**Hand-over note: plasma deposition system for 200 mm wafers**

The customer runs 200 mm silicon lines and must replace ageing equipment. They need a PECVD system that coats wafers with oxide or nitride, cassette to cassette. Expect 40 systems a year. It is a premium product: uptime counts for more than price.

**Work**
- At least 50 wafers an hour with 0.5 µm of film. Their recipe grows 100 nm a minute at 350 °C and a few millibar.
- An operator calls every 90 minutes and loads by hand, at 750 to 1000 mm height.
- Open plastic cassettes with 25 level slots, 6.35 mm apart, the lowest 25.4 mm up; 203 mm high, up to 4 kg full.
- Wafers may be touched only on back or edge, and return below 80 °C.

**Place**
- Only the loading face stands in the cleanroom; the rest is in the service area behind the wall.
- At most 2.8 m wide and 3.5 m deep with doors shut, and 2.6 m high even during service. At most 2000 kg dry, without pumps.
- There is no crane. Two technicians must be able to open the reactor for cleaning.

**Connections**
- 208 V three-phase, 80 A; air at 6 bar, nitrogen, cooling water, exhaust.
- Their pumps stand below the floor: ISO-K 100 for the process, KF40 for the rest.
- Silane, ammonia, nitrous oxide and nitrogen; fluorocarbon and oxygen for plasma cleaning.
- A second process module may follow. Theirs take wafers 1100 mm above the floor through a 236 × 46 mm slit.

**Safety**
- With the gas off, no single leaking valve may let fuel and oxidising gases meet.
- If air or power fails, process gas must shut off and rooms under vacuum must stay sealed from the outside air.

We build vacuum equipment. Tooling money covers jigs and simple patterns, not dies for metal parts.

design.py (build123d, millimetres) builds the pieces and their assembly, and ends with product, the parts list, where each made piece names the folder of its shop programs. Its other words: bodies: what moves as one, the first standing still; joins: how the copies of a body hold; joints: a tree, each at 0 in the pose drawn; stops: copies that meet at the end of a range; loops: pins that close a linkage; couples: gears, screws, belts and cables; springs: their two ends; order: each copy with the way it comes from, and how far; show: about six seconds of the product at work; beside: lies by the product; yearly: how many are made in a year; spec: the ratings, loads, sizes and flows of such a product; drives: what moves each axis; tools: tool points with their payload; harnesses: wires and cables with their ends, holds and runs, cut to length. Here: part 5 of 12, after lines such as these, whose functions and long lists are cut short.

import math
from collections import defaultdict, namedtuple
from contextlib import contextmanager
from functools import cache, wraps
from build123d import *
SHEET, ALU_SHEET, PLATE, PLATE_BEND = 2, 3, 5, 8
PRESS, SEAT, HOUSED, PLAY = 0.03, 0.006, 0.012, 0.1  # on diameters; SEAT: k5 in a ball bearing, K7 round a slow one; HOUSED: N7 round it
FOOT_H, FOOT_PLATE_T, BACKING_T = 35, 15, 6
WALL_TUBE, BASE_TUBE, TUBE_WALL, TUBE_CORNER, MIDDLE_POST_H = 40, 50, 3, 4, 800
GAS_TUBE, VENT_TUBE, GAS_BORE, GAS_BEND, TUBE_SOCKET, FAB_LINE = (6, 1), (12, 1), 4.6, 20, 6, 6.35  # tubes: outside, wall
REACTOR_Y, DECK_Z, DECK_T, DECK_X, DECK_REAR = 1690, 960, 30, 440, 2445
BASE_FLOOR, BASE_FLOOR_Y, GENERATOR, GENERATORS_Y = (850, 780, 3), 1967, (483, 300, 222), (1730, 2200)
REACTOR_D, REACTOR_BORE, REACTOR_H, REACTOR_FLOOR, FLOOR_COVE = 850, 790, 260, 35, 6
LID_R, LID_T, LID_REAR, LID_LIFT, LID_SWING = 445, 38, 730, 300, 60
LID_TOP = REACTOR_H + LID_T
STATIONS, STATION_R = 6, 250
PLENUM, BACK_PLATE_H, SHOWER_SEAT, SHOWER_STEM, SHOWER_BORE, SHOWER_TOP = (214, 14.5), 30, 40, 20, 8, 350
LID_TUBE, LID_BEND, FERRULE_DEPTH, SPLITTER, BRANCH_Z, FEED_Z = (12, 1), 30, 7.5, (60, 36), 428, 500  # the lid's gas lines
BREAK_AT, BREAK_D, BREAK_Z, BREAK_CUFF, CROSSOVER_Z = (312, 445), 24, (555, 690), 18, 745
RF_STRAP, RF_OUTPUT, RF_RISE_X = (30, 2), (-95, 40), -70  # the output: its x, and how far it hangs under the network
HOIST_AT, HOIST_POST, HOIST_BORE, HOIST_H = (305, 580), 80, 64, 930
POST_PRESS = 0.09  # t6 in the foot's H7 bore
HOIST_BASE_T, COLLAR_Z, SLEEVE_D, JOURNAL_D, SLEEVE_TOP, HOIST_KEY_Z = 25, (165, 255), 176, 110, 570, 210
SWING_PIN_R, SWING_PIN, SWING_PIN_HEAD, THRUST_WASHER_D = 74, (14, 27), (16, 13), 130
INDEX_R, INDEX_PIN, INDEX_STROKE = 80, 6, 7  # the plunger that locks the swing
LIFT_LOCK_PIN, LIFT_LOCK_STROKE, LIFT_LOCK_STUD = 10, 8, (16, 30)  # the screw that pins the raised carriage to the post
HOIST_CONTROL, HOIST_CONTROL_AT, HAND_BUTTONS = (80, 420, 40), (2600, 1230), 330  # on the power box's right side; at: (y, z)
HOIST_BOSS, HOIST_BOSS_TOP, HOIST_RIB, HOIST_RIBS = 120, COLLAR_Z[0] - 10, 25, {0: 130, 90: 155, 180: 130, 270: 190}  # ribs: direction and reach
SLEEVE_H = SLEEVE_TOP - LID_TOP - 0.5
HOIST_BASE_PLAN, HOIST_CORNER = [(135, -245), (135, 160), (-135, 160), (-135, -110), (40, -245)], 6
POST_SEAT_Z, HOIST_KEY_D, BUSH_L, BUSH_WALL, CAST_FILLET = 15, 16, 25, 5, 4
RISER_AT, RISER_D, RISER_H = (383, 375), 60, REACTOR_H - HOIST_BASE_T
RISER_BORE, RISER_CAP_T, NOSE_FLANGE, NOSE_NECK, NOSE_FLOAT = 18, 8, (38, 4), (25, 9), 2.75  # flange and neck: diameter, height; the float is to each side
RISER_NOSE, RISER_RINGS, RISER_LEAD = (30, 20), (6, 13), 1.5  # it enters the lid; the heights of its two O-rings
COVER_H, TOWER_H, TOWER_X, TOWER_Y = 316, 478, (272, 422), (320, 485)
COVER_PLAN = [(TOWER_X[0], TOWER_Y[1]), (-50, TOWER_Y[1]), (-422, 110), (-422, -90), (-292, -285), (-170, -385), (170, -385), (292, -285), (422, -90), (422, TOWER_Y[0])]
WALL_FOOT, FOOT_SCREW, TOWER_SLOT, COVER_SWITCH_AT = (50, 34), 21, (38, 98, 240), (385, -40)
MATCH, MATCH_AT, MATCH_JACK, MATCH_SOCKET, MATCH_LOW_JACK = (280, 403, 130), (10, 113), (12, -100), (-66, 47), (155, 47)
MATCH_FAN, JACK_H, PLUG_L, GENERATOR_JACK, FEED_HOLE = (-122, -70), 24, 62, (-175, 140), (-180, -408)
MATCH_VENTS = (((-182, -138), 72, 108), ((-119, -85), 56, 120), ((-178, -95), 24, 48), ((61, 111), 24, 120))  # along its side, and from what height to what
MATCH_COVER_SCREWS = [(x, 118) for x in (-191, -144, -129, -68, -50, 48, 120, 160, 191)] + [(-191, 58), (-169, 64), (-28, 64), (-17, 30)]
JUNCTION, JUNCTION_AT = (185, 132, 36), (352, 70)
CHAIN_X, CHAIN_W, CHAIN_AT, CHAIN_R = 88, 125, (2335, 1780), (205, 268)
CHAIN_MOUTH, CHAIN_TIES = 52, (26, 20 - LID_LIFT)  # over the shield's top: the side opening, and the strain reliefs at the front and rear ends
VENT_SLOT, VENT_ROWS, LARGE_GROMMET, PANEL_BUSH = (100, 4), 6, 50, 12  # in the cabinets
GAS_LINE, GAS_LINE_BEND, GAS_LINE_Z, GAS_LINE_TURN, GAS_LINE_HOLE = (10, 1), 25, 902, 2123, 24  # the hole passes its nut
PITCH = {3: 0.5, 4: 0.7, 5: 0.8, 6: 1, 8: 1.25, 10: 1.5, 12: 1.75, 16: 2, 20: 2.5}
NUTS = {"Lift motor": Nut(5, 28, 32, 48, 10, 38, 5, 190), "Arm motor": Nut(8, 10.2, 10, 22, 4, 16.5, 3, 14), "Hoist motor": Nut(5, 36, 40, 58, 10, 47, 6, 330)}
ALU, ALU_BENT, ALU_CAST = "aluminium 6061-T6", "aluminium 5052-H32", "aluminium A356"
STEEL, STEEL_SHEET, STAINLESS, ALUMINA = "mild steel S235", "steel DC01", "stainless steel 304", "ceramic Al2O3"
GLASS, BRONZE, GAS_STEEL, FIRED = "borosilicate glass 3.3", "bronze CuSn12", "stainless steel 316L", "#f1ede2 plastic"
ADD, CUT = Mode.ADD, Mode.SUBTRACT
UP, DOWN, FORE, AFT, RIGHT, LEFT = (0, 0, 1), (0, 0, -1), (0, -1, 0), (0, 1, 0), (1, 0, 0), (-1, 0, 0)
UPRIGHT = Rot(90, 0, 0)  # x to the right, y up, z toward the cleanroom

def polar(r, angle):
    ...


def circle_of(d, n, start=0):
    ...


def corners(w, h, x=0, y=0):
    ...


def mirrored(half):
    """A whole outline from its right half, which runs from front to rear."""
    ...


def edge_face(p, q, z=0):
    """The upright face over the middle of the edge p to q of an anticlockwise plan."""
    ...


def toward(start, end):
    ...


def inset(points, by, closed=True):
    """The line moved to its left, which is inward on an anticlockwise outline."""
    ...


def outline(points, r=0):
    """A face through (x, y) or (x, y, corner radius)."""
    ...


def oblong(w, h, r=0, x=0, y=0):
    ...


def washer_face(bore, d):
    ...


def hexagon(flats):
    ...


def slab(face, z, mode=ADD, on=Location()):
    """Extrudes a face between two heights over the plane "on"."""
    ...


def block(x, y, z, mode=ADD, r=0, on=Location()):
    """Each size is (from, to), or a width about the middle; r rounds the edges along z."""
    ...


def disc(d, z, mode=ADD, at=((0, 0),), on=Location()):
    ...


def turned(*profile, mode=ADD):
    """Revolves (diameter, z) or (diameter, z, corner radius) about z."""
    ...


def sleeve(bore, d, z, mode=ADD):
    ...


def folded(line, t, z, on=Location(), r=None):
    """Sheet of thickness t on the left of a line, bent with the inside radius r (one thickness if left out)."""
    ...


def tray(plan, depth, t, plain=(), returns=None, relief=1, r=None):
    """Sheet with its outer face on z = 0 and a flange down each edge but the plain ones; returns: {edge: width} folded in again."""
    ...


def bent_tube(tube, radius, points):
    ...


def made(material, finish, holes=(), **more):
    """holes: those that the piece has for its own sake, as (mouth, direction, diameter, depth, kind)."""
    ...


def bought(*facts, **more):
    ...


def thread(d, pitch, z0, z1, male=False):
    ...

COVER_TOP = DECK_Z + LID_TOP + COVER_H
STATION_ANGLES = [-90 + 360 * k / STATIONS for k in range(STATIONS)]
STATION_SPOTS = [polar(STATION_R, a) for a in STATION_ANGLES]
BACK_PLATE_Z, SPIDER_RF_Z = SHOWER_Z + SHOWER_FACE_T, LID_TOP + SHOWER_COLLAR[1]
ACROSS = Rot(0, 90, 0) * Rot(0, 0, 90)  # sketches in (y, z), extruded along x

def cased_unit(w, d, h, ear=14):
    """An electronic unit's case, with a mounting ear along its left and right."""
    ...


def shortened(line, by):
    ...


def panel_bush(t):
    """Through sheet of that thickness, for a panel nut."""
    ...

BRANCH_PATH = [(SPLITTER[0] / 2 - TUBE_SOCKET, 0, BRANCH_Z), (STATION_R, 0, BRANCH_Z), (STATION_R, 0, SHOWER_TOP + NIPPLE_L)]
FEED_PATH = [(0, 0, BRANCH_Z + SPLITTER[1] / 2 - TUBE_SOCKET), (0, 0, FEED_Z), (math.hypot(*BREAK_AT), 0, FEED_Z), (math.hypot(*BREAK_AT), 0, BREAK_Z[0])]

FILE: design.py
@bought("ceramic gas break, 100 of alumina between brazed Kovar cuffs, weld ends 12 x 1", "nickel alloy Kovar", FIRED, 190)
def make_gas_break():
    """Parts the earthed gas line from the tubes that carry RF"""
    (low, high), bore = BREAK_Z, LID_TUBE[0] - 2 * LID_TUBE[1]
    with BuildPart() as p:
        sleeve(bore, LID_TUBE[0], BREAK_Z)
        sleeve(bore, BREAK_D, (low + BREAK_CUFF, high - BREAK_CUFF))
    return p.part


@made(GAS_STEEL, "stainless")
def make_splitter_feed():
    return bent_tube(LID_TUBE, LID_BEND, FEED_PATH)


def splitter_passages():
    (flats, high), socket = SPLITTER, LID_TUBE[0] + PLAY
    mouths = [((*polar(flats / 2, a), 0), (*polar(-1, a), 0)) for a in STATION_ANGLES]
    branches = [(*mouth, *size) for mouth in mouths for size in ((socket, TUBE_SOCKET), (SHOWER_BORE, flats / 2))]
    return branches + [((0, 0, high / 2), DOWN, *size) for size in ((socket, TUBE_SOCKET), (10, high / 2))]


@made(GAS_STEEL, "stainless", splitter_passages())
def make_gas_splitter():
    """Six like ways share the gas out evenly"""
    with BuildPart() as p:
        slab(hexagon(SPLITTER[0]), SPLITTER[1])
    return p.part


@made(GAS_STEEL, "stainless")
def make_gas_branch():
    return bent_tube(LID_TUBE, LID_BEND, BRANCH_PATH)


@made("copper", "silver")
def make_feed_star():
    """Six arms of one length share the RF out among the showerheads"""
    wide, thick = RF_STRAP
    arm = [(STATION_R + wide / 2 + 3, -wide / 2 - 3, wide / 2), (STATION_R + wide / 2 + 3, wide / 2 + 3, wide / 2), (*polar(wide + 6, 180 / STATIONS), 10)]
    with BuildPart() as p:
        slab(outline([(*(Rot(0, 0, a) * Pos(x, y)).position,)[:2] + (r,) for a in STATION_ANGLES for x, y, r in arm]), (0, thick))
        disc(SHOWER_STEM + 1, (0, thick), CUT, STATION_SPOTS)
    return p.part


STRAP_H = LID_TOP + COVER_H - RF_OUTPUT[1] - SPIDER_RF_Z - RF_STRAP[1]


@made("copper", "silver")
def make_feed_strap():
    """From the star's middle to the matching network's output"""
    wide, thick = RF_STRAP
    with BuildPart() as p:
        folded([(RF_OUTPUT[0] - wide / 2, STRAP_H - thick), (RF_RISE_X, STRAP_H - thick), (RF_RISE_X, 0), (wide / 2, 0)], thick, wide, UPRIGHT)
    return p.part


@made(ALU_CAST, "aluminium")
def make_hoist_foot():
    top = HOIST_BOSS_TOP
    with BuildPart() as p:
        slab(outline(HOIST_BASE_PLAN, HOIST_CORNER), (0, HOIST_BASE_T))
        disc(HOIST_BOSS, (0, top))
        for angle, reach in HOIST_RIBS.items():
            slab(outline([(0, 5), (reach, 5), (reach, top - 55), (80, top), (0, top)]), HOIST_RIB, on=Rot(0, 0, angle) * UPRIGHT)
        fillet([edge for edge in p.edges().filter_by(Axis.Z) if math.hypot(edge.center().X, edge.center().Y) < HOIST_BOSS / 2 + 1], 2 * CAST_FILLET)
        base = p.faces().filter_by(Plane.XY).sort_by(Axis.Z)[1]
        fillet(base.inner_wires()[0].edges(), CAST_FILLET)
        disc(HOIST_POST, (POST_SEAT_Z, top), CUT)
        disc(HOIST_BORE, (0, POST_SEAT_Z), CUT)
    return p.part


def hoist_tube(stock=0):
    """Its lower end is pressed into the foot; the carriage slides on the rest."""
    seat, way_d = HOIST_POST + POST_PRESS + stock, HOIST_POST - PLAY + stock
    with BuildPart() as p:
        turned((HOIST_BORE, POST_SEAT_Z), (HOIST_POST - 2, POST_SEAT_Z), (seat, POST_SEAT_Z + 1 + stock / 2), (seat, HOIST_BOSS_TOP), (way_d, HOIST_BOSS_TOP + 5),
               (way_d, HOIST_H - 1 - stock / 2), (HOIST_POST - 2, HOIST_H), (HOIST_BORE, HOIST_H))
    return p.part


@made(STAINLESS, "chrome")
def make_hoist_post():
    with BuildPart() as p:
        add(hoist_tube())
        with BuildSketch(Plane.XZ):  # the keys run in these slots and stop at their ends
            with Locations((0, HOIST_KEY_Z + LID_LIFT / 2)):
                SlotCenterToCenter(LID_LIFT, HOIST_KEY_D + PLAY, rotation=90)
        extrude(amount=HOIST_POST, both=True, mode=CUT)
    return p.part


@made(ALU, "aluminium")
def make_hoist_cap():
    with BuildPart() as p:
        turned((0, -20), (HOIST_BORE - 2, -20), (HOIST_BORE - PLAY, -18), (HOIST_BORE - PLAY, 0), (170, 0, 2), (170, 16, 2), (0, 16))
    return p.part


def bushed_bore(d, length):
    """From the top down: a bush's seat at each end, and a relief between them."""
    seat = d + 2 * BUSH_WALL
    return (seat, length), (seat, length - BUSH_L), (d + BUSH_WALL, length - BUSH_L), (d + BUSH_WALL, BUSH_L), (seat, BUSH_L), (seat, 0)


def bush(d):
    with BuildPart() as p:
        outside = d + 2 * BUSH_WALL + 2 * PRESS
        turned((d + 1, 0), (outside - 1, 0), (outside, 1), (outside, BUSH_L - 1), (outside - 1, BUSH_L), (d + 1, BUSH_L), (d, BUSH_L - 0.5), (d, 0.5))
    return p.part


@made(ALU, "aluminium")
def make_hoist_carriage():
    high, collar = SLEEVE_TOP - COLLAR_Z[0], COLLAR_Z[1] - COLLAR_Z[0]
    with BuildPart() as p:
        turned((SLEEVE_D, 0), (SLEEVE_D, collar), (JOURNAL_D - PLAY, collar), (JOURNAL_D - PLAY, high - 2), (JOURNAL_D - 3, high), *bushed_bore(HOIST_POST, high))
    return p.part


@made(BRONZE, "bronze")
def make_hoist_bush():
    return bush(HOIST_POST)


@made(BRONZE, "bronze")
def make_swing_bush():
    return bush(JOURNAL_D)


@made(BRONZE, "bronze")
def make_thrust_washer():
    with BuildPart() as p:
        sleeve(JOURNAL_D + 1, THRUST_WASHER_D, (0, REACTOR_H - COLLAR_Z[1]))
    return p.part


@made(ALU, "aluminium")
def make_lid_sleeve():
    with BuildPart() as p:
        turned((SLEEVE_D, 0), (SLEEVE_D, SLEEVE_H), *bushed_bore(JOURNAL_D, SLEEVE_H))
    return p.part


@made(ALU_BENT, "aluminium")
def make_chain_arm():
    """Keeps the lid's sleeve on the carriage, and lifts the drag chain's end"""
    x, y, over = CHAIN_X - HOIST_AT[0], CHAIN_AT[0] - CHAIN_R[0] - REACTOR_Y - HOIST_AT[1], COVER_TOP - DECK_Z - SLEEVE_TOP + 6
    with BuildPart() as p:
        disc(SLEEVE_D, (0, PLATE))
        block((x - 45, 0), (-55, 30), (0, PLATE))
        folded([(y, over + 45), (y, over), (-80, over), (-80, 0), (-50, 0)], PLATE, (x - 45, x + 45), ACROSS, PLATE_BEND)
        disc(HOIST_POST + 4, (0, PLATE), CUT)
    return p.part


INDEX_PLUNGER = "indexing plunger M12 with pin 6, spring, rest position and a switch that closes with the pin right out, with lead, 24 V"


@bought(INDEX_PLUNGER, STAINLESS, "stainless", 30, threads=thread(12, 1.75, -PLATE, 0, True))
def make_plunger_body():
    with BuildPart() as p:
        disc(12, (-PLATE, 0))
        slab(hexagon(14), (0, 24))
        disc(INDEX_PIN + PLAY / 2, (-PLATE, 24), CUT)
        disc(9, (4, 7 + INDEX_STROKE), CUT)
    return p.part


@bought(INDEX_PLUNGER, STAINLESS, "black plastic", 18)
def make_plunger_pin():
    d, tip = INDEX_PIN - PLAY / 2, -PLATE - INDEX_STROKE + 0.5
    with BuildPart() as p:
        turned((0, tip), (d - 1, tip), (d, tip + 0.5), (d, 4), (8.8, 4), (8.8, 7), (d, 7), (d, 25), (14, 25), (21, 33), (21, 38, 2), (0, 38))
    return p.part


LIFT_LOCK_TURN = 360 * LIFT_LOCK_STROKE / PITCH[LIFT_LOCK_STUD[0]]


@bought("locking screw M16 with dog point 10, friction patch and knob", STAINLESS, "black plastic", 120,
        threads=thread(LIFT_LOCK_STUD[0], PITCH[LIFT_LOCK_STUD[0]], LIFT_LOCK_STROKE - LIFT_LOCK_STUD[1], LIFT_LOCK_STROKE, True))
def make_lift_lock_pin():
    """z = 0 on the carriage."""
    (stud, length), d, collar, tip = LIFT_LOCK_STUD, LIFT_LOCK_PIN, LIFT_LOCK_STROKE, HOIST_POST / 2 + 1 - SLEEVE_D / 2
    with BuildPart() as p:
        turned((0, tip), (d - 2, tip), (d, tip + 1), (d, collar - length), (stud, collar - length), (stud, collar), (24, collar), (24, collar + 16),
               (40, collar + 26), (40, collar + 38, 3), (0, collar + 38))
    return p.part


@bought("two-hand control station ISO 13851 type IIIC, two shrouded touch buttons 330 apart, with lead, 24 V 2 W", "aluminium", "yellow paint", 950)
def make_hoist_control():
    """The hoist runs only while both buttons are held, by someone who sees the reactor's rim"""
    w, h, deep = HOIST_CONTROL
    buttons = circle_of(HAND_BUTTONS, 2, 90)
    with BuildPart() as p:
        block(w, h, (0, deep), r=8)
        disc(w - 6, (deep, deep + 22), at=buttons)
        disc(w - 12, (deep + 5, deep + 22), CUT, buttons)
        disc(PANEL_BUSH, (-SHEET - 8, 0))
    return p.part


@made("steel C45", "steel")
def make_hoist_nut_block():
    with BuildPart() as p:
        sleeve(NUTS["Hoist motor"].body, HOIST_BORE - 2, 40)
    return p.part


def dowel(d, length):
    with BuildPart() as p:
        turned((0, 0), (d - 1, 0), (d + PRESS, 1), (d + PRESS, length - 0.5), (d - 1, length), (0, length))
    return p.part


HOIST_KEY_L = SLEEVE_D / 2 - 22


@made("steel C45", "steel", [((0, 0, HOIST_KEY_L), DOWN, 8, 16, "tapped")])
def make_hoist_key():
    """The thread in its end takes a puller."""
    return dowel(HOIST_KEY_D, HOIST_KEY_L)


@made(STAINLESS, "stainless")
def make_swing_pin():
    """Pressed in up to its head, which lies trapped in the lid's track."""
    (d, length), (head, high) = SWING_PIN, SWING_PIN_HEAD
    with BuildPart() as p:
        turned((0, -length), (d - 1, -length), (d + PRESS, 1 - length), (d + PRESS, 0), (head, 0), (head, high - 0.5), (head - 1, high), (0, high))
    return p.part


RISER_TOP, RISER_GROOVE = RISER_H - NOSE_NECK[1], (RISER_NOSE[0] - 5.5, 4.5)


@made(STAINLESS, "chrome")
def make_gas_riser():
    """The gas line stands free in its bore, and bends as the nose floats."""
    with BuildPart() as p:
        sleeve(RISER_BORE, RISER_D, (0, RISER_TOP))
    return p.part


@made(GAS_STEEL, "stainless")
def make_riser_nose():
    """Welded only to the gas line. It seals in the lid's bore at any height, and slides under its cap to where the lid stands, cold or hot"""
    (flange, thick), (neck, low), (root, width) = NOSE_FLANGE, NOSE_NECK, RISER_GROOVE
    guide, nose, top = GAS_LINE[0] + 2 * PLAY, RISER_NOSE[0] - 2 * PLAY, low + RISER_NOSE[1]
    with BuildPart() as p:
        turned((guide, 0), (flange, 0), (flange, thick), (neck, thick), (neck, low), (nose, low), (nose, top - 3), (nose - 3, top), (guide, top))
        for z in RISER_RINGS:
            sleeve(root, RISER_D, (low + z - width / 2, low + z + width / 2), CUT)
    return p.part


@made(STAINLESS, "chrome")
def make_riser_cap():
    """Passes over the nose, and keeps its flange on the riser with 0.2 of room"""
    with BuildPart() as p:
        sleeve(NOSE_NECK[0] + 2 * NOSE_FLOAT, RISER_D, (0, RISER_CAP_T))
        disc(NOSE_FLANGE[0] + 2 * NOSE_FLOAT, (0, NOSE_FLANGE[1] + 2 * PLAY), CUT)
    return p.part


@bought("plunger switch on a stem M12, 2 NC, 24 V", "stainless steel 304", "stainless", 210, threads=thread(12, 1.75, -DECK_T, 0, True))
def make_lid_switch():
    with BuildPart() as p:
        turned((0, -DECK_T - 12), (9, -DECK_T - 12), (9, -DECK_T), (12, -DECK_T), (12, REACTOR_H - 1), (10, REACTOR_H), (0, REACTOR_H))
        slab(outline(circle_of(22, 6)), (0, 8))
    return p.part


GUARD_FLANK, GUARD_HOLE = ((-45, -108), (ALU_SHEET, -60)), (27, -106)  # the slanted flank's tip and bend; its hole, from the tip and from the lid


@made(ALU_BENT, "aluminium")
def make_riser_guard():
    """z = 0 under the lid."""
    tip, bend = GUARD_FLANK
    with BuildPart() as p:
        folded([tip, bend, (ALU_SHEET, 60), (-45, 60)], ALU_SHEET, (-158, 32))
        block((-50, 5), (-120, -56), (-2, 32), CUT)
        block((-50, 5), (53, 70), (-2, 32), CUT)
        block((0, 44), (0, ALU_SHEET), (-158, -120), CUT, on=toward(tip, bend))
    return p.part


def cover_wall(first, last):
    x, y = COVER_PLAN[first]
    plan, (wide, reach), t = [(u - x, v - y) for u, v in COVER_PLAN], WALL_FOOT, ALU_SHEET
    with BuildPart() as p:
        folded(shortened(plan[first:last + 1], 0.8), t, (0, COVER_H))
        for face in (edge_face(*plan[k:k + 2]) * Pos(s, 0) for k, s in COVER_FEET if first <= k < last):
            block(wide + 2 * t, (0, 3 * t), (-t, 0), CUT, on=face)
            folded([(-reach, 0), (0, 0), (0, 4 * t)], t, wide, face * Rot(0, -90, 0))
    return p.part


COVER_WALLS = {"Shield rear wall": (0, 4), "Shield front wall": (4, 7), "Shield side wall": (7, 9)}
COVER_FEET = ((0, 0), (1, 0), (3, 0), (5, -110), (5, 110))  # facet, and place along it


@made(ALU_BENT, "aluminium")
def make_shield_rear_wall():
    return cover_wall(*COVER_WALLS["Shield rear wall"])


@made(ALU_BENT, "aluminium")
def make_shield_front_wall():
    return cover_wall(*COVER_WALLS["Shield front wall"])


@made(ALU_BENT, "aluminium")
def make_shield_side_wall():
    return cover_wall(*COVER_WALLS["Shield side wall"])

@made(ALU_BENT, "aluminium")
def make_shield_top():
    x, y = (edge[0] + PLATE + PLATE_BEND + 2 for edge in (TOWER_X, TOWER_Y))
    with BuildPart() as p:
        tray(inset([(x, TOWER_Y[1]), *COVER_PLAN[1:-1], (TOWER_X[1], y), (x, y)], ALU_SHEET), 30, PLATE, plain=(9, 10), relief=2 * ALU_SHEET, r=PLATE_BEND)
        disc(50, (-PLATE, 0), CUT, [(RF_OUTPUT[0], 0)])
    return p.part


@made(ALU, "aluminium")
def make_shield_cleat():
    with BuildPart() as p:
        slab(outline([(0, 0), (25, 0), (25, 20), (7, 20), (7, 180), (0, 180)]), 35, on=ACROSS)
    return p.part


TOWER_W, TOWER_D = TOWER_X[1] - TOWER_X[0], TOWER_Y[1] - TOWER_Y[0]


@made(ALU_BENT, "aluminium")
def make_gas_tower():
    """Shields the gas line's RF break."""
    with BuildPart() as p:
        folded([(ALU_SHEET, 0), (TOWER_W, 0), (TOWER_W, TOWER_D), (ALU_SHEET, TOWER_D)], ALU_SHEET, (0, TOWER_H - ALU_SHEET))
        fillet(p.edges().filter_by(Axis.Y).group_by(Axis.X)[0].group_by(Axis.Z)[-1], ALU_SHEET)
    return p.part


@made(ALU_BENT, "aluminium")
def make_tower_cap():
    """The tower's top and inner wall; the splitter's feed passes through the slot beside its foot."""
    start, end, high = TOWER_SLOT
    with BuildPart() as p:
        folded([(TOWER_W, TOWER_H), (0, TOWER_H), (0, ALU_SHEET), (-WALL_FOOT[1], ALU_SHEET)], ALU_SHEET, (-TOWER_D, 0), UPRIGHT)
        fillet(p.edges().filter_by(Axis.Z).group_by(Axis.X)[-1], 2 * ALU_SHEET)
        block((-WALL_FOOT[1], ALU_SHEET), (start, end), (0, high), CUT)
        for side in ((0, start), (TOWER_D - 2 * ALU_SHEET, TOWER_D)):
            block((-WALL_FOOT[1], ALU_SHEET), side, (0, 3 * ALU_SHEET), CUT)
    return p.part


@bought("plunger safety switch with a socket M8 in its bush M12, 2 NC, 24 V", "PBT-GF30 V0", "black plastic", 60, threads=panel_bush(PLATE))
def make_cover_switch():
    """Hangs under the shield's top; the side wall presses its plunger"""
    with BuildPart() as p:
        disc(PANEL_BUSH, (-PLATE - 8, 0))
        block(30, 24, (0, 57), r=2)
        disc(8, (0, TOWER_X[1] - ALU_SHEET - COVER_SWITCH_AT[0]), at=[(0, 45)], on=ACROSS)
    return p.part


@made(ALU, "aluminium")
def make_junction_cover():
    with BuildPart() as p:
        block(*JUNCTION[:2], (0, JUNCTION[2]), r=3)
        block(JUNCTION[0] - 32, JUNCTION[1] - 32, (0, JUNCTION[2] - 5), CUT, r=10)
    return p.part


@bought("RF matching network 13.56 MHz 3 kW with 400 kHz combiner and its fan, 24 V", "aluminium", "#e6e6e4 paint", 11200)
def make_matching_network():
    with BuildPart() as p:
        cased_unit(MATCH[1], MATCH[0], MATCH[2])
        for across, low, high in MATCH_VENTS:
            for z in range(low, high, 8):
                block(across, (-MATCH[0] / 2, 2 - MATCH[0] / 2), (z, z + 4), CUT)
        disc(6, (MATCH[0] / 2, MATCH[0] / 2 + 2), at=MATCH_COVER_SCREWS, on=UPRIGHT)
        for side in (-1, 1):  # two cheeks guard the jack
            block(2, 30, (MATCH[2], MATCH[2] + 30), on=Pos(MATCH_JACK[0] + 25 * side, MATCH_JACK[1]))
        disc(29, (MATCH[2], MATCH[2] + JACK_H), at=[MATCH_JACK])  # 7-16 jack
        disc(26, (MATCH[0] / 2, MATCH[0] / 2 + 12), at=[MATCH_SOCKET, MATCH_LOW_JACK], on=UPRIGHT)  # control, and the 400 kHz input
        for d, drop in ((36, RF_OUTPUT[1] - 10), (16, RF_OUTPUT[1])):  # the output stud in its bushing
            disc(d, (-drop, 0), at=[(-MATCH_AT[1], MATCH_AT[0] - RF_OUTPUT[0])])
        fan = Pos(*MATCH_FAN, MATCH[2])
        block(120, 120, (0, 25), r=6, on=fan)
        disc(114, (0, 25), CUT, on=fan)
        disc(44, (0, 25), on=fan)
        disc(7, (25, 29), at=corners(105, 105), on=fan)
        for angle in (-45, 45):  # its finger guard
            block(148, 1.6, (25, 27), on=fan * Rot(0, 0, angle))
        for d in range(58, 114, 16):
            slab(washer_face(d, d + 3.2), (26, 27.6), on=fan)
        for k in range(7):
            block((18, 54), 26, 1.5, on=fan * Rot(0, 0, 360 * k / 7) * Pos(0, 0, 13) * Rot(35, 0, 0))
    return p.part


@bought("coaxial cable plug 7-16", "brass", "chrome", 140, threads=thread(29, 1.5, 0, 12))
def make_coax_plug():
    with BuildPart() as p:
        slab(outline(circle_of(36.9, 6)), (0, 22))
        turned((0, 22), (22, 22), (22, 44), (17, 48), (17, PLUG_L), (0, PLUG_L))
        disc(29, (0, 12), CUT)
    return p.part


@bought("drag chain 45 x 100 inside, R 236, closed", "pa6 glass filled", "#8d8577 plastic", 3900)
def make_drag_chain():
    """From the middle of its bow. The front leg ends over the shield, the rear one inside the power box."""
    (inner, outer), low = CHAIN_R, COVER_TOP - CHAIN_AT[1]
    bow = lambda a, b, drop=0: outline([(b, low - LID_LIFT - drop), (b, b, b), (-b, b, b), (-b, low + 16 - drop), (-a, low + 16 - drop), (-a, a, a), (a, a, a), (a, low - LID_LIFT - drop)])
    seam = Face(oblong(CHAIN_W + 4, outer - inner + 4).outer_wire(), [oblong(CHAIN_W - 5, outer - inner - 5).outer_wire()])
    links = [Rot(a, 0, 0) * Pos(0, (inner + outer) / 2) for a in range(0, 181, 12)] + [Pos(0, side * (inner + outer) / 2, z) for side in (-1, 1) for z in (-50, -100, -150)]
    with BuildPart() as p:
        slab(bow(inner, outer), CHAIN_W, on=ACROSS)
        slab(bow(inner + 9, outer - 9, 2), CHAIN_W - 25, CUT, ACROSS)
        extrude([at * seam for at in links], amount=3, mode=CUT)
        block((0, CHAIN_W), (9 - outer, -9 - inner), (low, low + CHAIN_MOUTH), CUT)
        block((0, CHAIN_W / 2 + 36), (5 - outer, 13 - outer), 8, on=Pos(0, 0, low + CHAIN_TIES[0]))  # strain reliefs
        slab(outline(mirrored([(4, -12), (4, 12), (CHAIN_W / 2 - 10, 12), (CHAIN_W / 2 - 10, 22)])), 4, on=wall(0, low + CHAIN_TIES[1], (inner + outer) / 2 - 8))
    return p.part


# ---------------------------------------------------------------- build-up: each copy's place, body, fastening and step
PLACES, PLACE_OF, BODY_OF = defaultdict(list), {}, {}
JOINS, JOINTS, STOPS, COUPLES, LOOPS, SPRINGS, DRIVES, TOOLS, MATES, FLOWS = ([] for _ in range(10))
HARNESSES, RF_ENDS, WATER_ENDS, LEAK_ENDS, STOP_CONTACTS, LAST_BEFORE_COVERS = [], {}, {}, {}, {}, "Door cap-2"
STEPS = [[]]  # the order of assembly, and after it the groups that are being built aside
THIN_WALLS = {piece: t for t, pieces in (  # tapped right through, 2.8 pitches or more; where that is less than a diameter, the maker sets clinch or rivet nuts
    (TUBE_WALL, ("Wall post", "Canopy bearer", "Ladder tube", "Outrigger", "Base side tube", "Base rear tube", "Base leg")),
    (SHEET, ("Main panel", "Header panel", "Column panel", "Column cap", "Filler panel", "Column shell", "Column deck", "Canopy floor", "Canopy roof", "Canopy back", "Gas box", "Power box", "Air plate")),
    (ALU_SHEET, ("Shelf fascia", "Shield side wall", "Gas tower")), (PLATE, ("Shield top",)), (BACKING_T, ("Shelf pad",)), (BASE_FLOOR[2], ("Base floor", "Drive shelf"))) for piece in pieces}


def spot(at, *point):
    return [round(v, 4) for v in (at * Pos(*(point or (0, 0, 0)))).position]


def way(at, *direction):
    return [round(v, 6) for v in (at * Pos(*(direction or UP))).position - at.position]


def wall(x, z, y=0):
    return Pos(x, y, z) * UPRIGHT


def place(piece, at, body="frame", **joined):
    """One more copy; joined names its joins, such as weld=copy or press=[copies]."""
    PLACES[piece].append(at)
    copy = f"{piece}-{len(PLACES[piece])}"
    PLACE_OF[copy], BODY_OF[copy] = at, body
    for kind, others in joined.items():
        JOINS.extend([copy, other, kind] for other in ([others] if isinstance(others, str) else others))
    return copy


def step(copies, come, **how):
    STEPS[-1].append({"put": list(copies), **({"from": list(come)} if come else {}), **how})


def put(piece, at, body="frame", come=None, travel=60, **joined):
    """A copy that is fitted in a step of its own; it comes along its own z unless come says otherwise."""
    copy = place(piece, at, body, **joined)
    step([copy], come or way(at), travel=travel)
    return copy


@contextmanager
def aside(name, come, travel=100, path=None):
    STEPS.append([])
    yield
    steps = STEPS.pop()
    STEPS[-1].append({"group": name, "steps": steps})
    step(["@" + name], come, **({"path": path} if path else {"travel": travel}))
